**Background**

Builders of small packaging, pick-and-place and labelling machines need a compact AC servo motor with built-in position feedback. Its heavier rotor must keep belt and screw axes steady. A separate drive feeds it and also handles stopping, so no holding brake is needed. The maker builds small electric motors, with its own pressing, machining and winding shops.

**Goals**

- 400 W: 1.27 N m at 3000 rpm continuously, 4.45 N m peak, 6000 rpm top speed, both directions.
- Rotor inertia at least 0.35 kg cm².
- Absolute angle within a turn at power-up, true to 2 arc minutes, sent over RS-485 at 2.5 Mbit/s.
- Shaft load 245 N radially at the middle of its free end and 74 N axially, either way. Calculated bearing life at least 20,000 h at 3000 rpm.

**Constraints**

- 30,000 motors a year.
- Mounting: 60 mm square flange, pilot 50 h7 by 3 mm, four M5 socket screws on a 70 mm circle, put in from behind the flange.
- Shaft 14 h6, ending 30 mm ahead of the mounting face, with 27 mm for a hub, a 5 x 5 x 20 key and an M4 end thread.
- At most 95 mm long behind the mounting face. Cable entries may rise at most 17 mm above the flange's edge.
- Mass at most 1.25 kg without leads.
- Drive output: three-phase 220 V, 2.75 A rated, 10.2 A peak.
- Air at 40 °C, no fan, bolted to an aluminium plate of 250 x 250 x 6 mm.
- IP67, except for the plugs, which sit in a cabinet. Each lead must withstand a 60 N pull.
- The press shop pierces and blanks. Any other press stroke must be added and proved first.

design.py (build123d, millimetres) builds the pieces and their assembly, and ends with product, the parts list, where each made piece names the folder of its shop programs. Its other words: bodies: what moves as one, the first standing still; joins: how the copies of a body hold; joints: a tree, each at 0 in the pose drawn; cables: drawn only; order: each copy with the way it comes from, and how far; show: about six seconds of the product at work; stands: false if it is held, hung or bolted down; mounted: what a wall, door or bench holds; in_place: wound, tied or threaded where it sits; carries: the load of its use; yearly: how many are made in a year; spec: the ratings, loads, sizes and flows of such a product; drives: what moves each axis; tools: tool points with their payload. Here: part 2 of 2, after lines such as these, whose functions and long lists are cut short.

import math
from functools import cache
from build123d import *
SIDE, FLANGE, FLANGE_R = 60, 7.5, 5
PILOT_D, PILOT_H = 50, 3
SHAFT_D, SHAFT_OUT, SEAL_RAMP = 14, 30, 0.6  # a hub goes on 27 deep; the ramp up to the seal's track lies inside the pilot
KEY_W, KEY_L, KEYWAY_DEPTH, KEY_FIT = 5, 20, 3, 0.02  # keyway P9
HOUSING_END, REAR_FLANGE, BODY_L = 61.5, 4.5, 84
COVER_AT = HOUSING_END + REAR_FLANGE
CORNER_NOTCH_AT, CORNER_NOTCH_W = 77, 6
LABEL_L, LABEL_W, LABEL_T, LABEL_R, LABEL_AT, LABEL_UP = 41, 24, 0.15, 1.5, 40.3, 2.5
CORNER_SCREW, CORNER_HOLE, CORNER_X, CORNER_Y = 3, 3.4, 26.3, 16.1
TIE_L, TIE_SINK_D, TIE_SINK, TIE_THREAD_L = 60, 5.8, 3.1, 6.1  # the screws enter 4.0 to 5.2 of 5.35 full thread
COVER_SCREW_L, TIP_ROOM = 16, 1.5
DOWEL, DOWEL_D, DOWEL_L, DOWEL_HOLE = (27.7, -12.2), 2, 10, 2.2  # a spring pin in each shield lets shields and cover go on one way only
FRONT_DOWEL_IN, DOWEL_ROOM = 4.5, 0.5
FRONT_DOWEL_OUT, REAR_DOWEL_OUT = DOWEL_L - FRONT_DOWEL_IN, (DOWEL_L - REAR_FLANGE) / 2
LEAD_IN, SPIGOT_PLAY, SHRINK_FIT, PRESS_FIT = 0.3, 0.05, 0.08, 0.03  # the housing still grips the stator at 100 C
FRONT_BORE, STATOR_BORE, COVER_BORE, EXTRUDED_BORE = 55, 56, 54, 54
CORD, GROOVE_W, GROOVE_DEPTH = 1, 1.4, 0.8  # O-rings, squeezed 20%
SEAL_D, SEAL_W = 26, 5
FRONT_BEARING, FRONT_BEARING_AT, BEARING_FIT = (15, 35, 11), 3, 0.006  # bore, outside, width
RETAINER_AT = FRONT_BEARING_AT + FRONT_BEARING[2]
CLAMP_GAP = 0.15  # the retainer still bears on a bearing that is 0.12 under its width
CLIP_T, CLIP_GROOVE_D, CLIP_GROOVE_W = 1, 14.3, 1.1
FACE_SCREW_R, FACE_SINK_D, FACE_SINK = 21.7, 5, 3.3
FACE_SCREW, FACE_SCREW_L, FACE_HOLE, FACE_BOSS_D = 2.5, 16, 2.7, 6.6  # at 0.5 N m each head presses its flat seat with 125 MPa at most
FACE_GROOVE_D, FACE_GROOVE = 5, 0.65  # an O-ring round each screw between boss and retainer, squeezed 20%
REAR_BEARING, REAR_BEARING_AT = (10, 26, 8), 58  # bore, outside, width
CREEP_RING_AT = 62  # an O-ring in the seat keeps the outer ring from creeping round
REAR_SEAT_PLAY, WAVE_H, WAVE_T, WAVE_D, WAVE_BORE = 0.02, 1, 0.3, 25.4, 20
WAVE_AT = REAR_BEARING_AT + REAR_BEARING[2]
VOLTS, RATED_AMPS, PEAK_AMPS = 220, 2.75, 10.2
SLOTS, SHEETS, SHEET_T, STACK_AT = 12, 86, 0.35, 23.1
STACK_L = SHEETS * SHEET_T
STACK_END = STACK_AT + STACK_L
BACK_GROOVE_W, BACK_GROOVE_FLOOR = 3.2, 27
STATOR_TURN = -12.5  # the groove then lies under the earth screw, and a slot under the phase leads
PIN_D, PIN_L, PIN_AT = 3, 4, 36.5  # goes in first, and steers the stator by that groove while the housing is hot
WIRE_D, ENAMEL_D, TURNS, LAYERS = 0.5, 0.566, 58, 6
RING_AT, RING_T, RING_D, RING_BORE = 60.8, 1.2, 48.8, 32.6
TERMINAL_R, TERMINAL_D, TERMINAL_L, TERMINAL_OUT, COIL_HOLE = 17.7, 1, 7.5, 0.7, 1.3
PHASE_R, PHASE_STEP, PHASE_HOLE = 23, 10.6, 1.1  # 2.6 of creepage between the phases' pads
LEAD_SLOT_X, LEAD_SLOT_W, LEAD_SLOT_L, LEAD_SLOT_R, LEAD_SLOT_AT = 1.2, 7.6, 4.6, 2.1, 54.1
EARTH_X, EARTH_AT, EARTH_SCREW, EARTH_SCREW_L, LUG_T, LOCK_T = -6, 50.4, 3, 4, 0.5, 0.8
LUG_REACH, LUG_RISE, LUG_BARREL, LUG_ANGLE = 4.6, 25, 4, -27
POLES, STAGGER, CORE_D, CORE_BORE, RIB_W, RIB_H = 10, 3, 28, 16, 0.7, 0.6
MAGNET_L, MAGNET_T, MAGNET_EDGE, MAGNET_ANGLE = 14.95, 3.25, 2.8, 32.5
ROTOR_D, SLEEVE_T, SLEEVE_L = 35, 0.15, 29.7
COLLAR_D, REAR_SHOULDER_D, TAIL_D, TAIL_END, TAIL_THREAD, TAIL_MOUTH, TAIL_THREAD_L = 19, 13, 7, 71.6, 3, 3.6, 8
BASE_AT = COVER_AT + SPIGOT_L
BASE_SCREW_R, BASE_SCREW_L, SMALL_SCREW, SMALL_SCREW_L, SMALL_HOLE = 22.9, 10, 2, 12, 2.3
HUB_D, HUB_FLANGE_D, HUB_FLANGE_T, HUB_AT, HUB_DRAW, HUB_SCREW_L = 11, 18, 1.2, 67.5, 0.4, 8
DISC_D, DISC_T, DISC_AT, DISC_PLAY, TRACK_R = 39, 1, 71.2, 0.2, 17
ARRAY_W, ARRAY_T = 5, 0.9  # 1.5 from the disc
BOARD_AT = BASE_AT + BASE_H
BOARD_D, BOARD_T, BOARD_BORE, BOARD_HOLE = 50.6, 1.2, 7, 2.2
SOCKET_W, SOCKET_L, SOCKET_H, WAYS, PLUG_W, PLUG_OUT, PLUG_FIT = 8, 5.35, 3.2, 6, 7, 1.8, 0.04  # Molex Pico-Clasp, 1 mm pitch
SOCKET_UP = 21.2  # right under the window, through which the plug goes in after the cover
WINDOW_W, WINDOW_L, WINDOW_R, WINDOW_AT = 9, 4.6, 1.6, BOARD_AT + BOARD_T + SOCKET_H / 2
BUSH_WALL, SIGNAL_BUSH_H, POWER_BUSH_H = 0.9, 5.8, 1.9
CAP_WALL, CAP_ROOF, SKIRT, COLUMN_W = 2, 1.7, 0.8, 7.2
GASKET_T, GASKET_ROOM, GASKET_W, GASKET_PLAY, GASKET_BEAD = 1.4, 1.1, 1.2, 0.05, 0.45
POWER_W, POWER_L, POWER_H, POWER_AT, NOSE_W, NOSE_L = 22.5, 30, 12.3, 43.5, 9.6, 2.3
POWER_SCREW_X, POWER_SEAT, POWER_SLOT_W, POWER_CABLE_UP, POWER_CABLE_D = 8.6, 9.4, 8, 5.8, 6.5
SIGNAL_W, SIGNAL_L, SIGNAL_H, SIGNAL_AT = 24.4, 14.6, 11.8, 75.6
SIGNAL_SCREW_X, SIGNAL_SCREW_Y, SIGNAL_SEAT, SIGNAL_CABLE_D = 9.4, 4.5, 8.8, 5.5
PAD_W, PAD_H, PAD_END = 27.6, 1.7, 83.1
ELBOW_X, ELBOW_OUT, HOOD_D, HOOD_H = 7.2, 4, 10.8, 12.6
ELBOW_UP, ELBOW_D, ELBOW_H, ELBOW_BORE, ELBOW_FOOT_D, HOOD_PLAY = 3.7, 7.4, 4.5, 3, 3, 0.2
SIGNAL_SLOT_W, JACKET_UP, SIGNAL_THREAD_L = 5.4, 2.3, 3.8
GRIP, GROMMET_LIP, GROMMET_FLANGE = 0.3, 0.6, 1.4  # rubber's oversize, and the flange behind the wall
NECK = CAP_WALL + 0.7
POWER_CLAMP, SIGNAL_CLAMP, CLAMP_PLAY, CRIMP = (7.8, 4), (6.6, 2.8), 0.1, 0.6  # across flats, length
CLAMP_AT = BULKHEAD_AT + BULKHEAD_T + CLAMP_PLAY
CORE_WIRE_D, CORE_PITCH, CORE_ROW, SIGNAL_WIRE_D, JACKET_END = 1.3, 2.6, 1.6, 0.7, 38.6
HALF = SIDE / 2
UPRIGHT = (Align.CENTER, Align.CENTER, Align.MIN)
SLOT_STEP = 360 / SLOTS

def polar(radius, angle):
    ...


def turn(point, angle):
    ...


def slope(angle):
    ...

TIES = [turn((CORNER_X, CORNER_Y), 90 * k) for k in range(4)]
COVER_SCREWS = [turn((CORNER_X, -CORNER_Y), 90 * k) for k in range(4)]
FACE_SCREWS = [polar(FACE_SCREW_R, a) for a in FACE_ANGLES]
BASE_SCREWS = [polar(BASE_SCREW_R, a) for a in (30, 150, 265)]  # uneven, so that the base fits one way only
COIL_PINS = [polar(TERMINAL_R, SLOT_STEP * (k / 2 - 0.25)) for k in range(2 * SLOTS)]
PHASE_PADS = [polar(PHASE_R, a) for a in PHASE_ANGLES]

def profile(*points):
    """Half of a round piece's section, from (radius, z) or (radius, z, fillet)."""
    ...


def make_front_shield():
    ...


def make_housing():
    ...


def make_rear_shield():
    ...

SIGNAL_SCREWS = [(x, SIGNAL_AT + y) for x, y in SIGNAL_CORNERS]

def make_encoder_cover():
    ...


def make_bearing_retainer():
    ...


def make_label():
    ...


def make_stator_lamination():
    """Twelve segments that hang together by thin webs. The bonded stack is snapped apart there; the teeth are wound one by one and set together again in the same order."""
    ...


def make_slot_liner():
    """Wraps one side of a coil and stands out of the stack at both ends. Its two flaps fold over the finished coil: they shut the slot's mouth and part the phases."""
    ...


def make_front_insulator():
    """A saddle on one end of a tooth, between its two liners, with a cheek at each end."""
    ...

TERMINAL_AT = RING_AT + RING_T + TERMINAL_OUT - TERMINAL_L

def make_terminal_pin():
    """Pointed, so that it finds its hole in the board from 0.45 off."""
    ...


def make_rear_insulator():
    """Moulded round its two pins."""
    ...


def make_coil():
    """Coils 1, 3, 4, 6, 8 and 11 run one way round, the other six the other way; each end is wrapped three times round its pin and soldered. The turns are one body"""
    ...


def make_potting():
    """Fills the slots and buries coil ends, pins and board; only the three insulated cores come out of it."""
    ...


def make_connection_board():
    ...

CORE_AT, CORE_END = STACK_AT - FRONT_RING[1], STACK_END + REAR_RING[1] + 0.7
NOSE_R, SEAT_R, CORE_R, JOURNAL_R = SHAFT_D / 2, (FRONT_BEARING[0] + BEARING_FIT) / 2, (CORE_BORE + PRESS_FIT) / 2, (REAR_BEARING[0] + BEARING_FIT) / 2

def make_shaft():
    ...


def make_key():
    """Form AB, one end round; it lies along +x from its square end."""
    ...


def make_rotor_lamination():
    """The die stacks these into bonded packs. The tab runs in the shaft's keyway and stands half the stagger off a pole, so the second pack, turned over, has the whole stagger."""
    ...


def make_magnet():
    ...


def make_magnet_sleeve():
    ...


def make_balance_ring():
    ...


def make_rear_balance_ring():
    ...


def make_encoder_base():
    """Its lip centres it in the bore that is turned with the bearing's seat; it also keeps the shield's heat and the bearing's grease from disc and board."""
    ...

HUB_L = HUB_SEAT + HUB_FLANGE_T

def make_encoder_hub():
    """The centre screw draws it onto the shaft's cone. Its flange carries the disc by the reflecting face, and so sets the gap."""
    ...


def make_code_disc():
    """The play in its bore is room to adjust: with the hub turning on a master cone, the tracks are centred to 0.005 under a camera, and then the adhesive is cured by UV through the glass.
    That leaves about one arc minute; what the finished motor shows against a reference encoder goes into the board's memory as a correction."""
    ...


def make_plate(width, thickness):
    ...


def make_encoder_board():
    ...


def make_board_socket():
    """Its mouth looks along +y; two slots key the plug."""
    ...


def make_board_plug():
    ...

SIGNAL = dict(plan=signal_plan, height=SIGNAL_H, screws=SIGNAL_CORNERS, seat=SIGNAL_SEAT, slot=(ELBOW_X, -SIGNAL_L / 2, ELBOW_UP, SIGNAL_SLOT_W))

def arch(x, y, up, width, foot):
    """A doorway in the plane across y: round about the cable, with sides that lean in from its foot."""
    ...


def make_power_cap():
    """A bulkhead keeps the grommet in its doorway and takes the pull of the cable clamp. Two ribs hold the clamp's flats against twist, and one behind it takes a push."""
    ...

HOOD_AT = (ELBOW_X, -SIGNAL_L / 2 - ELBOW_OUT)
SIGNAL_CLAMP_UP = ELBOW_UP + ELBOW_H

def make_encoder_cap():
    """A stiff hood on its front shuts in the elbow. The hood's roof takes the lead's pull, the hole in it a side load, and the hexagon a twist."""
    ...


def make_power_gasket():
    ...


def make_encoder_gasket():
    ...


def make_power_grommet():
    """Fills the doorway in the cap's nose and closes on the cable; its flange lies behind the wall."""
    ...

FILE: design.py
def make_encoder_elbow():
    """Seals round the jacket and in the cap's doorway, and turns the cores into the cap. It carries no pull; its foot takes a push to the rear shield."""
    x, y, up, width = SIGNAL["slot"]
    corner, low = (*HOOD_AT, up), GASKET_ROOM - up
    with BuildPart() as elbow:
        with Locations(corner):
            add(revolve(profile((0, -up - PAD_H), (ELBOW_FOOT_D / 2, -up - PAD_H), (ELBOW_FOOT_D / 2, low), (ELBOW_D / 2, low), (ELBOW_D / 2, ELBOW_H), (0, ELBOW_H)), Axis.Z, mode=Mode.PRIVATE))
        extrude(arch(x, HOOD_AT[1], up, width + GRIP, GASKET_ROOM), -ELBOW_OUT - NECK)
        with Locations((*HOOD_AT, up + ELBOW_H)):
            CounterBoreHole(ELBOW_BORE / 2 + 0.1, (SIGNAL_CABLE_D - 2 * GRIP) / 2, ELBOW_H - JACKET_UP, ELBOW_H + ELBOW_BORE / 2 + 0.1)
        with Locations(Plane(corner, z_dir=(0, 1, 0))):
            Cylinder(ELBOW_BORE / 2, 2 * ELBOW_OUT + NECK, align=UPRIGHT, mode=Mode.SUBTRACT)
    return elbow.part


POWER_BUSH = (LEAD_SLOT_W + GRIP, LEAD_SLOT_L + GRIP, LEAD_SLOT_R + GRIP / 2, POWER_BUSH_H)
SIGNAL_BUSH = (WINDOW_W + GRIP, WINDOW_L + GRIP, WINDOW_R + GRIP / 2, SIGNAL_BUSH_H)


def bush(width, length, radius, height):
    """Lines a slot, so that the cores don't touch metal."""
    with BuildPart() as sleeve:
        with BuildSketch():
            RectangleRounded(width, length, radius)
            RectangleRounded(width - 2 * BUSH_WALL, length - 2 * BUSH_WALL, radius - BUSH_WALL, mode=Mode.SUBTRACT)
        extrude(amount=height)
        chamfer(sleeve.faces().sort_by(Axis.Z)[0].outer_wire().edges(), LEAD_IN)
        fillet([edge for face in sleeve.faces().filter_by(Plane.XY) for edge in face.inner_wires()[0].edges()], 0.5)
    return sleeve.part


def make_power_bush():
    return bush(*POWER_BUSH)


def make_encoder_bush():
    return bush(*SIGNAL_BUSH)


# Standard parts

def make_screw(d, length, head_d, head_h, kind="socket"):
    with BuildPart() as screw:
        crown = {"socket": 0.1 * d, "pan": 0.55 * head_h, "button": 0.85 * head_h}[kind]
        revolve(profile((0, -length), (0.38 * d, -length), (d / 2, 0.12 * d - length), (d / 2, 0), (head_d / 2, 0), (head_d / 2, head_h, crown), (0, head_h)), Axis.Z)
        with BuildSketch(Plane.XY.offset(head_h)):
            if kind == "pan":
                Rectangle(d, 0.25 * d)
                Rectangle(0.25 * d, d)
            else:
                RegularPolygon((0.82 if kind == "socket" else 0.67) * d / 2, 6, major_radius=False)
        extrude(amount=-0.55 * head_h, mode=Mode.SUBTRACT)
    return screw.part


def make_ring(bore, outside, width):
    with BuildPart() as ring:
        Cylinder(outside / 2, width, align=UPRIGHT)
        Hole(bore / 2)
    return ring.part


def make_inner_ring(bore, outside, width):
    shoulder = bore + 0.32 * (outside - bore)
    with BuildPart() as ring:
        add(make_ring(bore, shoulder, width))
        chamfer(ring.edges().filter_by(GeomType.CIRCLE).sort_by(SortBy.RADIUS)[:2], LEAD_IN)
    return ring.part


def make_outer_ring(bore, outside, width):
    inner, land, r = (bore + 0.32 * (outside - bore)) / 2 + 0.05, (outside - 0.3 * (outside - bore)) / 2, outside / 2
    with BuildPart() as ring:
        revolve(profile((inner, 0.3), (land, 0.3), (land, 0), (r, 0, LEAD_IN), (r, width, LEAD_IN), (land, width), (land, width - 0.3), (inner, width - 0.3)), Axis.Z)
    return ring.part


def make_o_ring(bore, cord=CORD):
    with BuildPart() as ring:
        Torus((bore + cord) / 2, cord / 2)
    return ring.part


def make_oil_seal():
    r, lip = SEAL_D / 2, SEAT_R - 0.05
    with BuildPart() as seal:
        revolve(profile((r, 0, 0.4), (r, SEAL_W), (r - 1.3, SEAL_W), (r - 1.3, 1.9), (lip + 2.2, 1.9), (lip + 2.2, SEAL_W - 0.6, 0.5), (lip + 0.8, SEAL_W - 0.6), (lip, SEAL_W - 1.4), (lip, SEAL_W - 1.7),
                        (lip + 0.7, 1.8), (lip + 0.05, 1.2), (lip + 0.05, SEAL_RAMP + 0.1), (lip + 0.9, 0.2), (lip + 1.4, 0.8), (lip + 2.5, 0.8), (lip + 3, 0)), Axis.Z)
    return seal.part


def make_circlip():
    r = CLIP_GROOVE_D / 2
    with BuildPart() as clip:
        with BuildSketch():
            with Locations((0, 0.45)):
                Circle(r + 1.75)
            with Locations((-2.1, -r - 1.6), (2.1, -r - 1.6)):
                Circle(1.7)
            with Locations((-2.1, -r - 1.6), (2.1, -r - 1.6)):
                Circle(0.85, mode=Mode.SUBTRACT)
            Circle(r, mode=Mode.SUBTRACT)
            Rectangle(1, 2 * r, align=(Align.CENTER, Align.MAX), mode=Mode.SUBTRACT)
        extrude(amount=CLIP_T)
    return clip.part


def make_wave_washer():
    """Three waves, drawn as fitted."""
    rise = (WAVE_H - WAVE_T) / 2
    inner, outer = (Edge.make_spline([Vector(*polar(d / 2, a), rise * (1 + polar(1, 3 * a)[0])) for a in range(0, 360, 15)], periodic=True) for d in (WAVE_BORE, WAVE_D))
    return Solid.extrude(Face.make_surface_from_curves(inner, outer), (0, 0, WAVE_T))


def make_pin(d, length):
    """A slotted spring pin, as closed by its hole."""
    with BuildPart() as pin:
        add(make_ring(0.6 * d, d, length))
        chamfer(pin.edges().filter_by(GeomType.CIRCLE).sort_by(SortBy.RADIUS)[-2:], 0.1 * d)
        Box(d, 0.2, length, align=(Align.MIN, Align.CENTER, Align.MIN), mode=Mode.SUBTRACT)
    return pin.part


def make_clamp(cable_d, flats, length):
    """A crimp sleeve as pressed, with its flats toward x."""
    with BuildPart() as sleeve:
        with BuildSketch():
            RegularPolygon(flats / 2, 6, major_radius=False, rotation=30)
            Circle((cable_d - CRIMP) / 2, mode=Mode.SUBTRACT)
        extrude(amount=length)
    return sleeve.part


BARREL = Location((LUG_REACH, 0, 1), (0, 90 - LUG_RISE, 0))


def make_earth_lug():
    """Its barrel points along +x, bent up."""
    with BuildPart() as lug:
        with BuildSketch():
            Circle(2.8)
            Rectangle(LUG_REACH + 0.7, 1.8, align=(Align.MIN, Align.CENTER))
            Circle(1.6, mode=Mode.SUBTRACT)
        extrude(amount=LUG_T)
        with Locations(BARREL):
            Cylinder(1, LUG_BARREL, align=UPRIGHT)
            Cylinder(CORE_WIRE_D / 2, LUG_BARREL, align=UPRIGHT, mode=Mode.SUBTRACT)
    return lug.part


def make_plug(rows, length, cable_d):
    """A square latching plug with contacts at 4.2 pitch; it lies on z = 0 with its mouth toward +x and the cable clamp behind."""
    side = 4.2 * rows + 1.6
    with BuildPart() as plug:
        Box(length, side, side, align=(Align.MIN, Align.CENTER, Align.MIN))
        with BuildSketch(Plane.YZ.offset(length)):
            with Locations((0, side / 2)):
                with GridLocations(4.2, 4.2, rows, rows):
                    RectangleRounded(3.5, 3.5, 0.5)
        extrude(amount=-9, mode=Mode.SUBTRACT)
        with BuildSketch(Plane.YZ.offset(length - 9)):
            with Locations((0, side / 2)):
                with GridLocations(4.2, 4.2, rows, rows):
                    Circle(0.6)
        extrude(amount=7)
        with BuildSketch(Plane.XZ):
            Polygon((length - 9, side), (length - 6, side), (length - 6, side + 1.4), (length + 2, side + 1.4), (length + 2, side + 0.5), (length + 4, side + 2.4), (length - 13, side + 2.4),
                    (length - 13, side + 1.4), (length - 9, side + 1.4), align=None)
        extrude(amount=2, both=True)
        with Locations(Location((0, 0, side / 2), (0, -90, 0))):
            Cone(side / 2 - 0.3, cable_d / 2 + 1.2, 8, align=UPRIGHT)
    return plug.part


# Places in the whole motor: the shaft points toward -y, and the motor lies on its underside

def at(depth, angle=0, x=0, y=0, flip=False):
    """A round piece at that depth, turned about the axis; flip makes its z point forward."""
    return Location(Plane((0, 0, HALF), x_dir=(-1, 0, 0), z_dir=(0, 1, 0))) * Location((x, y, depth), (0, 0, angle)) * Location((0, 0, 0), (180 * flip, 0, 0))


POWER_FOOT, SIGNAL_FOOT = Location((0, POWER_AT, SIDE)), Location((0, SIGNAL_AT, SIDE + PAD_H))
ROWS = [(STACK_AT + row * STACK_L / 2, 90 + (row - 0.5) * STAGGER) for row in (0, 1)]
PLUG_ANGLE, POWER_PLUG_AT, SIGNAL_PLUG_AT = -90, (-23, 117), (-6, 117)  # the leads are about 300 long
BEND = 3.2  # a cable's bend radius, in diameters


def cable(d, finish, *corners):
    """Straight runs between the corners, with bends of a little over three diameters' radius."""
    points, radius = [Vector(c) for c in corners], BEND * d
    ways = [(b - a).normalized() for a, b in zip(points, points[1:])]
    stations = [(points[0], ways[0])]
    for corner, into, out in zip(points[1:], ways, ways[1:]):
        half = into.get_angle(out) / 2
        middle = corner + (out - into).normalized() * radius * (1 / polar(1, half)[0] - 1)
        stations += [(corner - into * radius * slope(half), into), (middle, (into + out).normalized()), (corner + out * radius * slope(half), out)]
    stations.append((points[-1], ways[-1]))
    return {"d": d, "finish": finish, "through": [["frame", list(p), list(way)] for p, way in stations]}


def behind(plug, height, distance):
    x, y = polar(-distance, PLUG_ANGLE)
    return plug[0] + x, plug[1] + y, height


POWER_Z, ELBOW = SIDE + POWER_CABLE_UP, Vector(ELBOW_X, SIGNAL_AT + HOOD_AT[1], SIDE + PAD_H + ELBOW_UP)
LUG = Location((EARTH_X, EARTH_AT, SIDE), (0, 0, LUG_ANGLE))
PHASE_WAYS = [(-CORE_PITCH / 2, -CORE_PITCH / 2), (0, CORE_PITCH / 2), (CORE_PITCH / 2, -CORE_PITCH / 2)]  # U, V and W in the jacket


def phase_path(k):
    """From the jacket's end straight to the housing's slot, and down between two coils to its hole in the connection board."""
    (across, up), (x, z), row = PHASE_WAYS[k], turn(PHASE_PADS[k], STATOR_TURN), LEAD_SLOT_X + CORE_ROW * (k - 1)
    return [(across + 0.3 * (k == 1), JACKET_END, POWER_Z + up), (row, LEAD_SLOT_AT - 3.6, POWER_Z - 0.8), (row, LEAD_SLOT_AT + 0.4, SIDE - 2), (row, RING_AT - 2.6, HALF + PHASE_R + 1.6), (-x, RING_AT, HALF + z)]


def core_in_resin(k):
    with BuildPart() as core:
        with BuildLine() as path:
            corners = [Vector(c) for c in phase_path(k)[1:]]
            FilletPolyline(*corners[:-1], corners[-1] + (corners[-1] - corners[-2]).normalized(), radius=BEND * CORE_WIRE_D)
        with BuildSketch(Plane(corners[0], z_dir=corners[1] - corners[0])):
            Circle(CORE_WIRE_D / 2 + 0.05)
        sweep(path=path.wire())
    return core.part


def earth_core():
    """It runs past its lug and comes back in a loop, so it has 20 more slack than the phases and is the last to be strained."""
    mouth, way, radius = (LUG * BARREL * Location((0, 0, LUG_BARREL))).position, (LUG * BARREL).z_axis.direction, (BEND + 0.1) * CORE_WIRE_D
    centre, jacket = mouth + Vector(polar(radius, LUG_ANGLE + 90)), Vector(-CORE_PITCH / 2, JACKET_END, POWER_Z + CORE_PITCH / 2)
    steps, top = 6, SIDE + POWER_H - CAP_ROOF - CORE_WIRE_D
    stations = [(mouth - way, way), (mouth, way)]
    for k in range(1, steps + 1):
        angle, rest = LUG_ANGLE - 90 + k / steps * (270 - LUG_ANGLE), 1 - k / steps
        climb = 2 * rest * (top - mouth.Z) / (radius * math.radians(270 - LUG_ANGLE))
        stations.append((Vector(centre.X, centre.Y, top - (top - mouth.Z) * rest ** 2) + Vector(polar(radius, angle)), Vector(*polar(1, angle + 90), climb).normalized()))
    stations.append((jacket, Vector(0, -1, 0)))
    return {"d": CORE_WIRE_D, "finish": "#9acd32 plastic", "through": [["frame", list(p), list(w)] for p, w in stations]}


def signal_core(finish, way):
    """From the jacket's end round the elbow, up in a bow under the cap's roof, and down through the cover's window to its way in the plug. The bow lets the cap be tipped 15 aside while the plug goes in."""
    across, row, x = 0.75 * (way // 2 - 1), 0.4 * (1 - 2 * (way % 2)), way - (WAYS - 1) / 2
    corner, plug, top = ELBOW + (across, row, row), Vector(x, WINDOW_AT, HALF + SOCKET_UP + SOCKET_L / 2 + PLUG_OUT), SIDE + PAD_H + SIGNAL_H - CAP_ROOF - 1.2 + row
    door = corner + (0, ELBOW_OUT + NECK + 1.2 - 2 * row, 0)
    return cable(SIGNAL_WIRE_D, finish, ELBOW + (across, row, JACKET_UP + 0.5), corner, door, ((door.X + x) / 2, door.Y + 1.2, top), (x, WINDOW_AT, top), plug)


# Supply: the drive's inverter gives 3 x 220 V, 2.75 A rated and 10.2 A peak, through the power plug, cores U, V and W (0.5 mm2, ETFE, 600 V) and the connection board to the coils' pins.
# The earth core goes to its own screw in the housing. Fuses, overload trip, stop button and safe torque off are the drive's; there is no brake or fan.
# The drive also gives the encoder 5 V, 0.1 A and 3.6 V from its battery, and reads it by RS-485 at 2.5 Mbit/s: encoder plug, six cores, board plug.
# That lead's screen ends on a seventh contact of its plug.
# The power lead has no joint inside the motor but its three solder joints under the resin. The encoder lead comes off with its cap, at the plug under it.
leads = [
    cable(POWER_CABLE_D, "black rubber", (0, JACKET_END, POWER_Z), (0, 15, POWER_Z), (0, 4.8, 104), (-20, 32, 107), (-92, 146, 5), behind(POWER_PLUG_AT, 5, 34), behind(POWER_PLUG_AT, 5, 8)),
    *[cable(CORE_WIRE_D, f"{colour} plastic", *phase_path(k)) for k, colour in enumerate(("red", "white", "black"))],
    earth_core(),
    cable(SIGNAL_CABLE_D, "black rubber", ELBOW + (0, 0, JACKET_UP), ELBOW + (0, 0, 12), ELBOW + (1, -1, 34), ELBOW + (-15, 27, 30), (-75, 205, 7.1), behind(SIGNAL_PLUG_AT, 7.1, 33), behind(SIGNAL_PLUG_AT, 7.1, 8)),
    *[signal_core(f"{colour} plastic", way) for way, colour in enumerate(("brown", "blue", "white", "orange", "red", "black"))],
]

if __name__ == "__main__":
    stator_sheet, rotor_sheet, magnet, terminal_pin = make_stator_lamination(), make_rotor_lamination(), make_magnet(), make_terminal_pin()
    teeth = [STATOR_TURN + SLOT_STEP * k for k in range(SLOTS)]
    tie_screw, cover_screw = make_screw(CORNER_SCREW, TIE_L, 5.5, 3), make_screw(CORNER_SCREW, COVER_SCREW_L, 5.5, 3)
    face_screw, small_screw = make_screw(FACE_SCREW, FACE_SCREW_L, 4.5, 2.5), make_screw(SMALL_SCREW, SMALL_SCREW_L, 4, 1.6, "pan")
    assembly = Compound(children=[
        at(0) * make_front_shield(),  # Front shield-1
        at(FLANGE) * make_housing(),  # Housing-1
        at(HOUSING_END) * make_rear_shield(),  # Rear shield-1
        at(COVER_AT) * make_encoder_cover(),  # Encoder cover-1
        Location(Plane((HALF, LABEL_AT, HALF + LABEL_UP), x_dir=(0, 1, 0), z_dir=(1, 0, 0))) * make_label(),  # Label-1
        *[at(COVER_AT - TIE_SINK, 0, x, y) * tie_screw for x, y in TIES],  # Tie screw
        *[at(CORNER_NOTCH_AT, 0, x, y) * cover_screw for x, y in COVER_SCREWS],  # Cover screw
        *[at(FACE_SINK - PILOT_H, 0, x, y, True) * face_screw for x, y in FACE_SCREWS],  # Face screw
        *[at(RETAINER_AT - (FACE_GROOVE + CLAMP_GAP) / 2, 0, x, y) * make_o_ring(FACE_SCREW) for x, y in FACE_SCREWS],  # Face O-ring
        *[at(depth, 0, *DOWEL) * make_pin(DOWEL_D, DOWEL_L) for depth in (FLANGE - FRONT_DOWEL_IN, HOUSING_END - REAR_DOWEL_OUT)],  # Clocking pin
        at(FLANGE + GROOVE_W / 2) * make_o_ring(FRONT_BORE - 2 * CORD),  # Front O-ring-1
        at(HOUSING_END - GROOVE_W / 2) * make_o_ring(STATOR_BORE - 2 * CORD),  # Rear O-ring-1
        at(COVER_AT + GROOVE_W / 2) * make_o_ring(COVER_BORE - 2 * CORD),  # Cover O-ring-1
        at(-PILOT_H) * make_oil_seal(),  # Oil seal-1
        at(FRONT_BEARING_AT) * make_outer_ring(*FRONT_BEARING),  # Front bearing outer-1
        at(FRONT_BEARING_AT) * make_inner_ring(*FRONT_BEARING),  # Front bearing inner-1
        at(RETAINER_AT) * make_bearing_retainer(),  # Bearing retainer-1
        at(REAR_BEARING_AT) * make_outer_ring(*REAR_BEARING),  # Rear bearing outer-1
        at(REAR_BEARING_AT) * make_inner_ring(*REAR_BEARING),  # Rear bearing inner-1
        at(CREEP_RING_AT) * make_o_ring(REAR_BEARING[1] - 0.5),  # Bearing O-ring-1
        at(WAVE_AT) * make_wave_washer(),  # Wave washer-1
        *[at(STACK_AT + k * SHEET_T, STATOR_TURN) * stator_sheet for k in range(SHEETS)],  # Stator lamination
        *[at(STACK_AT + STACK_L / 2, tooth, flip=side) * make_slot_liner() for tooth in teeth for side in (False, True)],  # Slot liner
        *[at(STACK_AT, tooth, flip=True) * make_front_insulator() for tooth in teeth],  # Front insulator
        *[at(STACK_END, tooth) * make_rear_insulator() for tooth in teeth],  # Rear insulator
        *[at(TERMINAL_AT, 0, *turn(place, STATOR_TURN)) * terminal_pin for place in COIL_PINS],  # Terminal pin
        *[at(STACK_AT + STACK_L / 2, tooth) * make_coil() for tooth in teeth],  # Coil
        at(STACK_AT + STACK_L / 2, STATOR_TURN) * make_potting(),  # Potting-1
        at(RING_AT, STATOR_TURN) * make_connection_board(),  # Connection board-1
        Location((0, PIN_AT, HALF), (0, STATOR_TURN, 0)) * Location((0, 0, BACK_GROOVE_FLOOR + 0.1), (0, 0, 90)) * make_pin(PIN_D, PIN_L),  # Stator pin-1
        at(0) * make_shaft(),  # Shaft-1
        Location((0, -SHAFT_OUT, HALF + NOSE_R - KEYWAY_DEPTH), (0, 0, 90)) * make_key(),  # Key-1
        at(FRONT_BEARING_AT - CLIP_T) * make_circlip(),  # Circlip-1
        at(CORE_AT) * make_balance_ring(),  # Balance ring-1
        at(STACK_END) * make_rear_balance_ring(),  # Rear balance ring-1
        *[at(STACK_AT + (k + over) * SHEET_T, 180 * over, flip=over) * rotor_sheet for k in range(SHEETS) for over in [k >= SHEETS // 2]],  # Rotor lamination
        *[at(depth + (STACK_L / 2 - MAGNET_L) / 2, angle + k * 360 / POLES) * magnet for depth, angle in ROWS for k in range(POLES)],  # Magnet
        at(STACK_AT + (STACK_L - SLEEVE_L) / 2) * make_magnet_sleeve(),  # Magnet sleeve-1
        at(HUB_AT) * make_encoder_hub(),  # Encoder hub-1
        at(DISC_AT) * make_code_disc(),  # Code disc-1
        at(HUB_AT + HUB_L) * make_screw(TAIL_THREAD, HUB_SCREW_L, 5.7, 1.65, "button"),  # Hub screw-1
        at(BASE_AT) * make_encoder_base(),  # Encoder base-1
        at(BOARD_AT) * make_encoder_board(),  # Encoder board-1
        at(BOARD_AT - ARRAY_T, 0, TRACK_R) * make_plate(ARRAY_W, ARRAY_T),  # Photo array-1
        at(BOARD_AT + BOARD_T, 0, 0, SOCKET_UP) * make_board_socket(),  # Board socket-1
        at(BOARD_AT + BOARD_T, 0, 0, SOCKET_UP) * make_board_plug(),  # Board plug-1
        *[at(BOARD_AT + BOARD_T, 0, x, y) * make_screw(SMALL_SCREW, BASE_SCREW_L, 4, 1.6, "pan") for x, y in BASE_SCREWS],  # Encoder screw
        POWER_FOOT * make_power_cap(),  # Power cap-1
        POWER_FOOT * make_power_gasket(),  # Power gasket-1
        POWER_FOOT * make_power_grommet(),  # Power grommet-1
        Location((LEAD_SLOT_X, LEAD_SLOT_AT, SIDE - POWER_BUSH_H)) * make_power_bush(),  # Power bush-1
        Location((0, WINDOW_AT, SIDE + PAD_H - SIGNAL_BUSH_H)) * make_encoder_bush(),  # Encoder bush-1
        SIGNAL_FOOT * make_encoder_cap(),  # Encoder cap-1
        SIGNAL_FOOT * make_encoder_gasket(),  # Encoder gasket-1
        SIGNAL_FOOT * make_encoder_elbow(),  # Encoder elbow-1
        *[POWER_FOOT * Location((side * POWER_SCREW_X, 0, POWER_SEAT)) * small_screw for side in (-1, 1)],  # Power cap screw
        *[Location((x, y, SIDE + PAD_H + SIGNAL_SEAT)) * small_screw for x, y in SIGNAL_SCREWS],  # Encoder cap screw
        LUG * make_earth_lug(),  # Earth lug-1
        Location((EARTH_X, EARTH_AT, SIDE + LUG_T)) * make_ring(3.1, 6.2, LOCK_T),  # Lock washer-1
        Location((EARTH_X, EARTH_AT, SIDE + LUG_T + LOCK_T)) * make_screw(EARTH_SCREW, EARTH_SCREW_L, 5.6, 2.4, "pan"),  # Earth screw-1
        POWER_FOOT * Location((0, CLAMP_AT - POWER_L / 2, POWER_CABLE_UP), (-90, 0, 0)) * make_clamp(POWER_CABLE_D, *POWER_CLAMP),  # Cable clamp-1
        SIGNAL_FOOT * Location((*HOOD_AT, SIGNAL_CLAMP_UP)) * make_clamp(SIGNAL_CABLE_D, *SIGNAL_CLAMP),  # Encoder clamp-1
        Location(POWER_PLUG_AT, PLUG_ANGLE) * make_plug(2, 20, POWER_CABLE_D),  # Power plug-1
        Location(SIGNAL_PLUG_AT, PLUG_ANGLE) * make_plug(3, 24, SIGNAL_CABLE_D),  # Encoder plug-1
    ])


def made(name, material, finish, **more):
    return {name: {"folder": name.lower().replace(" ", "_"), "material": material, "finish": finish, **more}}


def bought(name, what, **more):
    return {name: {"bought": what, **more}}


def copies(name, count, first=1):
    return [f"{name}-{k}" for k in range(first, first + count)]


def tapped(d, pitch, start, end):
    return {"male": False, "d": d, "pitch": pitch, "from": list(start), "to": list(end)}


def put(names, way, travel):
    return {"put": [names] if isinstance(names, str) else names, "from": way, "travel": travel}


FRONT, REAR, TOP = [0, -1, 0], [0, 1, 0], [0, 0, 1]
STATOR_SHEETS, ROTOR_SHEETS, MAGNETS = copies("Stator lamination", SHEETS), copies("Rotor lamination", SHEETS), copies("Magnet", 2 * POLES)
COILS, LINERS, TERMINALS = copies("Coil", SLOTS), copies("Slot liner", 2 * SLOTS), copies("Terminal pin", 2 * SLOTS)
PACKS, RINGS = [ROTOR_SHEETS[:SHEETS // 2], ROTOR_SHEETS[SHEETS // 2:]], ["Balance ring-1", "Rear balance ring-1"]
MAGNET_WAYS = [[-polar(1, a)[0], 0, polar(1, a)[1]] for _, angle in ROWS for a in (angle + k * 360 / POLES for k in range(POLES))]
# Medium-strength thread locker; it also seals the threads of the face screws and of the power cap's screws, which go through
LOCKED = [("Tie screw", 4, "Front shield-1"), ("Cover screw", 4, "Rear shield-1"), ("Face screw", 3, "Bearing retainer-1"), ("Hub screw", 1, "Shaft-1"),
          ("Encoder screw", 3, "Rear shield-1"), ("Power cap screw", 2, "Housing-1"), ("Encoder cap screw", 3, "Encoder cover-1")]

product = {
    "name": "AC servo motor, 60 mm flange, 400 W",
    "yearly": 30000,
    "pieces": {
        **made("Front shield", "aluminium A380", "aluminium", threads=[tapped(CORNER_SCREW, 0.5, (x, y, FLANGE), (x, y, FLANGE - TIE_THREAD_L)) for x, y in TIES]),
        **made("Housing", "aluminium 6063-T6", "#202022 paint"),
        **made("Rear shield", "aluminium A380", "#202022 paint"),
        **made("Encoder cover", "aluminium A380", "#202022 paint"),
        **made("Label", "PET", "#f2f2f2 plastic"),
        **made("Bearing retainer", "structural steel S355", "zinc steel"),
        **made("Stator lamination", "electrical steel M270-35A", "steel"),
        **made("Slot liner", "PET", "white plastic"),
        **made("Front insulator", "PA6-GF30 V0", "#e6e0cc plastic"),
        **made("Rear insulator", "PA6-GF30 V0", "#e6e0cc plastic"),
        **made("Connection board", "FR4", "green plastic"),
        **made("Shaft", "steel C45", "steel"),
        **made("Rotor lamination", "electrical steel M270-35A", "steel"),
        **made("Magnet sleeve", "stainless steel 304", "stainless steel"),
        **made("Balance ring", "brass C360", "brass"),
        **made("Rear balance ring", "brass C360", "brass"),
        **made("Encoder base", "PPS-GF40", "black plastic"),
        **made("Encoder hub", "aluminium 6061-T6", "aluminium"),
        **made("Encoder board", "FR4", "green plastic"),
        **made("Power cap", "PBT-GF30 V0", "#4a4a4c plastic"),
        **made("Encoder cap", "PBT-GF30 V0", "#4a4a4c plastic"),
        **made("Power gasket", "rubber NBR", "black rubber"),
        **made("Encoder gasket", "rubber NBR", "black rubber"),
        **made("Power grommet", "rubber NBR", "black rubber"),
        **made("Encoder elbow", "rubber NBR", "black rubber"),
        **made("Power bush", "rubber NBR", "black rubber"),
        **made("Encoder bush", "rubber NBR", "black rubber"),
        **bought("Coil", f"enamelled copper wire {WIRE_D} mm grade 2 class F, {TURNS} turns wound on the tooth", material="copper", finish="copper", grams=8.8),
        **bought("Terminal pin", f"solder pin {TERMINAL_D} x {TERMINAL_L} with a knurled foot, tinned bronze", material="phosphor bronze", finish="tin", grams=0.05),
        **bought("Potting", "epoxy potting resin class F", material="resin", finish="clear", grams=25),
        **bought("Magnet", "NdFeB arc magnet N50SH, nickel plated", material="steel", finish="nickel", grams=3.05),
        **bought("Key", f"parallel key DIN 6885 AB {KEY_W}x{KEY_W}x{KEY_L}", material="steel C45", finish="steel", grams=3.8),
        **bought("Front bearing outer", "BEARING 6202"),
        **bought("Front bearing inner", "BEARING 6202"),
        **bought("Rear bearing outer", "BEARING 6000"),
        **bought("Rear bearing inner", "BEARING 6000"),
        **bought("Circlip", "circlip DIN 471 15x1", material="spring steel", finish="blackened steel", grams=0.7, flexible=True),
        **bought("Wave washer", "wave spring washer 20x25.4x0.3 for a 26 mm bearing, 1.7 free, 38 N at 1.0", material="spring steel", finish="steel", grams=0.45, flexible=True),
        **bought("Oil seal", "rotary shaft seal TC 15x26x5 NBR", material="rubber NBR", finish="black rubber", grams=3),
        **bought("Front O-ring", f"ORING {FRONT_BORE - 2 * CORD}x{CORD}"),
        **bought("Rear O-ring", f"ORING {STATOR_BORE - 2 * CORD}x{CORD}"),
        **bought("Cover O-ring", f"ORING {COVER_BORE - 2 * CORD}x{CORD}"),
        **bought("Bearing O-ring", f"ORING {REAR_BEARING[1] - 0.5}x{CORD}"),
        **bought("Face O-ring", f"ORING {FACE_SCREW}x{CORD}"),
        **bought("Stator pin", f"slotted spring pin ISO 8752 {PIN_D}x{PIN_L}", material="spring steel", finish="blackened steel", grams=0.13),
        **bought("Clocking pin", f"slotted spring pin ISO 8752 {DOWEL_D}x{DOWEL_L}", material="spring steel", finish="blackened steel", grams=0.15),
        **bought("Tie screw", f"ISO4762 M{CORNER_SCREW}x{TIE_L}"),
        **bought("Cover screw", f"ISO4762 M{CORNER_SCREW}x{COVER_SCREW_L}"),
        **bought("Face screw", f"ISO4762 M{FACE_SCREW}x{FACE_SCREW_L}", finish="zinc steel"),
        **bought("Hub screw", f"ISO7380 M{TAIL_THREAD}x{HUB_SCREW_L}"),
        **bought("Encoder screw", f"ISO7045 M{SMALL_SCREW}x{BASE_SCREW_L}"),
        **bought("Power cap screw", f"ISO7045 M{SMALL_SCREW}x{SMALL_SCREW_L}"),
        **bought("Encoder cap screw", f"ISO7045 M{SMALL_SCREW}x{SMALL_SCREW_L}"),
        **bought("Earth screw", f"ISO7045 M{EARTH_SCREW}x{EARTH_SCREW_L}"),
        **bought("Lock washer", "spring lock washer DIN 127 B 3", material="spring steel", finish="zinc steel", grams=0.11),
        **bought("Earth lug", "crimp ring terminal M3 for 0.5 mm2", material="copper", finish="tin", grams=0.16),

        **bought("Cable clamp", "crimp sleeve for 6.5 mm cable, strain relief, hexagon crimp", material="brass C260", finish="brass", grams=0.85),
        **bought("Encoder clamp", "crimp sleeve for 5.5 mm cable, strain relief, hexagon crimp", material="brass C260", finish="brass", grams=0.45),
        **bought("Code disc", "reflective chrome-on-glass code disc 39 mm, absolute and incremental tracks", material="glass", finish="clear", grams=2.7),
        **bought("Photo array", "reflective absolute encoder chip with regulated LED and photodiode array, SPI, 3.3 V 30 mA, 125 C, optoQFN 5x5", material="glass", finish="black plastic", grams=0.06),
        **bought("Board socket", "Molex Pico-Clasp 202396-0607 header, 6 ways, 1 mm pitch, 1 A, 105 C", material="PA6-GF30 V0", finish="#e6e0cc plastic", grams=0.15),
        **bought("Board plug", "Molex Pico-Clasp 501330-0600 housing with contacts, 6 ways, 1 mm pitch, 1 A, 105 C", material="PBT-GF30 V0", finish="white plastic", grams=0.1),
        **bought("Power plug", "4-way latching power plug, 4.2 mm pitch, 600 V 13 A, with cable clamp", material="PA6", finish="white plastic", grams=4),
        **bought("Encoder plug", "9-way latching signal plug, 4.2 mm pitch, with cable clamp", material="PA6", finish="white plastic", grams=8),
    },
    "bodies": {
        "frame": ["Housing-1"],
        "rotor": ["Shaft-1", "Key-1", "Circlip-1", "Front bearing inner-1", "Rear bearing inner-1", *RINGS, *ROTOR_SHEETS, *MAGNETS,
                  "Magnet sleeve-1", "Encoder hub-1", "Code disc-1", "Hub screw-1"],
    },
    "joins": [
        *[[a, b, "glue"] for stack in (STATOR_SHEETS, *PACKS) for a, b in zip(stack, stack[1:])],  # bonding varnish, baked
        *[[sheet, "Housing-1", "press"] for sheet in STATOR_SHEETS],  # the housing is shrunk on
        *[[sheet, "Shaft-1", "press"] for sheet in ROTOR_SHEETS],
        *[[magnet, ahead, "glue"] for magnet, ahead in zip(MAGNETS, RINGS[:1] * POLES + MAGNETS)],  # the same epoxy bonds each to all the sheets under it, whose ribs key it
        *[[magnet, "Magnet sleeve-1", "glue"] for magnet in MAGNETS],
        *[join for k, pin in enumerate(TERMINALS) for join in ([pin, f"Rear insulator-{k // 2 + 1}", "overmould"], [pin, COILS[k // 2], "solder"], [pin, "Connection board-1", "solder"])],
        *[[ring, "Shaft-1", "press"] for ring in (*RINGS, "Front bearing inner-1", "Rear bearing inner-1")],
        ["Key-1", "Shaft-1", "press"],  # tight between the keyway's flanks only
        ["Potting-1", "Housing-1", "glue"], ["Stator pin-1", "Housing-1", "press"], ["Label-1", "Housing-1", "glue"],
        ["Clocking pin-1", "Front shield-1", "press"], ["Clocking pin-2", "Rear shield-1", "press"],
        ["Circlip-1", "Shaft-1", "snap"], ["Oil seal-1", "Front shield-1", "press"], ["Power bush-1", "Housing-1", "press"], ["Encoder bush-1", "Encoder cover-1", "press"],
        ["Bearing O-ring-1", "Rear bearing outer-1", "press"],  # it grips against turning, but lets the ring follow the wave washer
        ["Code disc-1", "Encoder hub-1", "glue"],
        *[[part, "Encoder board-1", "solder"] for part in ("Photo array-1", "Board socket-1")],
        ["Board plug-1", "Board socket-1", "press"],  # the friction lock of its contacts
        *[[screw, tapped_in, "glue"] for name, count, tapped_in in LOCKED for screw in copies(name, count)],
    ],
    "joints": [{"name": "shaft", "type": "hinge", "on": "frame", "moves": "rotor", "at": [0, 0, HALF], "axis": FRONT}],
    "drives": [{"joint": "shaft", "by": [STATOR_SHEETS[SHEETS // 4], "Magnet-1"], "rated": 1.27, "peak": 4.45, "speed": 6000 * 360 / 60, "brake": False}],
    "tools": [{"on": "Shaft-1", "at": [0, -(SHAFT_OUT + PILOT_H) / 2, HALF], "payload_kg": 25}],
    "cables": leads,
    "order": [
        *[{"group": f"pin block {k + 1}", "steps": [{"put": TERMINALS[2 * k:2 * k + 2]}, put(f"Rear insulator-{k + 1}", FRONT, 10)]} for k in range(SLOTS)],
        {"group": "stator", "steps": [
            {"put": STATOR_SHEETS[:1]}, *[put(sheet, REAR, 5) for sheet in STATOR_SHEETS[1:]],
            put(LINERS[::2], REAR, 35), put(LINERS[1::2], REAR, 35), put(copies("Front insulator", SLOTS), FRONT, 10), *[put(f"@pin block {k + 1}", REAR, 10) for k in range(SLOTS)],
            {"put": COILS, "in_place": "wound"}]},
        *[{"group": f"pack {k}", "steps": [{"put": pack[:1]}, *[put(sheet, REAR, 5) for sheet in pack[1:]]]} for k, pack in enumerate(PACKS, 1)],
        # The retainer is screwed down in plain view, before the shaft comes; a sleeve through the seal's seat then presses the inner ring on
        {"group": "front end", "steps": [
            {"put": ["Front shield-1"]}, put("Clocking pin-1", REAR, 10), put(["Front bearing outer-1", "Front bearing inner-1"], REAR, 15), put(copies("Face O-ring", 3), REAR, 5),
            put("Bearing retainer-1", REAR, 10), put(copies("Face screw", 3), FRONT, 25), put("Front O-ring-1", REAR, 15)]},
        {"group": "rotor", "steps": [
            {"put": ["Shaft-1"]}, put(RINGS[0], REAR, 60), put("@pack 1", REAR, 55), put("@pack 2", REAR, 40),
            *[put(magnet, way, 10) for magnet, way in zip(MAGNETS, MAGNET_WAYS)],
            put("Magnet sleeve-1", REAR, 55), put(RINGS[1], REAR, 25), put(["Rear bearing outer-1", "Rear bearing inner-1"], REAR, 20),
            put("@front end", FRONT, 50), put("Circlip-1", FRONT, 40)]},
        {"group": "rear end", "steps": [
            {"put": ["Rear shield-1"]}, put("Clocking pin-2", REAR, 15), put("Rear O-ring-1", FRONT, 10), put("Cover O-ring-1", REAR, 10), put("Wave washer-1", FRONT, 15), put("Bearing O-ring-1", FRONT, 10)]},
        {"group": "code wheel", "steps": [{"put": ["Encoder hub-1"]}, put("Code disc-1", FRONT, 10)]},
        {"group": "reader", "steps": [{"put": ["Encoder board-1"]}, put("Photo array-1", FRONT, 5), put("Board socket-1", REAR, 10)]},
        # The encoder lead is threaded down through the hood and crimped; elbow, gasket and bush go over its cores before their contacts are put in the board plug
        {"group": "encoder entry", "steps": [{"put": ["Encoder cap-1"]}, put("Encoder clamp-1", [0, 0, -1], 15), put("Encoder elbow-1", [0, 0, -1], 15), put("Encoder gasket-1", [0, 0, -1], 5)]},
        {"put": ["Housing-1"]}, put("Stator pin-1", [-polar(1, 90 + STATOR_TURN)[0], 0, polar(1, 90 + STATOR_TURN)[1]], 10), put("@stator", REAR, 50),
        # The power lead comes with grommet, clamp and lug on it. Its three cores go down through the bush and out at the housing's open end, are soldered into the board there,
        # and are drawn back as the board goes onto the pins. The cap comes last, over grommet and clamp.
        put("Power bush-1", TOP, 10), put("Power gasket-1", TOP, 10), put("Power grommet-1", TOP, 15), put("Cable clamp-1", TOP, 15), put("Connection board-1", REAR, 10),
        put("Earth lug-1", TOP, 10), put("Lock washer-1", TOP, 10), put("Earth screw-1", TOP, 10), put("Power cap-1", TOP, 20), put(copies("Power cap screw", 2), TOP, 20),
        {"put": ["Potting-1"], "in_place": "poured"},
        put("@rotor", FRONT, 70), put("@rear end", REAR, 20), put(copies("Tie screw", 4), REAR, 70), put("Oil seal-1", FRONT, 40),
        put("Encoder base-1", REAR, 15), put("@code wheel", REAR, 15), put("Hub screw-1", REAR, 15), put("@reader", REAR, 10), put(copies("Encoder screw", 3), REAR, 20),
        put("Encoder cover-1", REAR, 25), put(copies("Cover screw", 4), REAR, 25),
        put("Board plug-1", TOP, 15), put("Encoder bush-1", TOP, 10), put("@encoder entry", TOP, 20), put(copies("Encoder cap screw", 3), TOP, 20),
        put(["Power plug-1", "Encoder plug-1"], TOP, 20), put("Key-1", TOP, 10), put("Label-1", [1, 0, 0], 10),
    ],
    "show": [{"move": {"shaft": 90}, "seconds": 0.8}, {"move": {"shaft": 180}, "seconds": 0.8}, {"move": {"shaft": 1080}, "seconds": 2.4}, {"move": {"shaft": 0}, "seconds": 2.4}],
    "carries": [{"on": ["Shaft-1"], "newtons": 245}],
    "stands": False,
    "mounted": ["Front shield-1"],
    # IP67 holds for the motor; these plugs belong in a cabinet
    "spec": {"grams": 1000, "volts": VOLTS, "watts": 400, "ip": 67, "mates": [["Front shield-1", "PCD 70"], ["Shaft-1", "M4"]],
             "loads": [{"joint": "shaft", "newton_metres": 4.45}, {"on": "Shaft-1", "newtons": 74, "way": REAR, "at": [0, -SHAFT_OUT, HALF]}]},
}
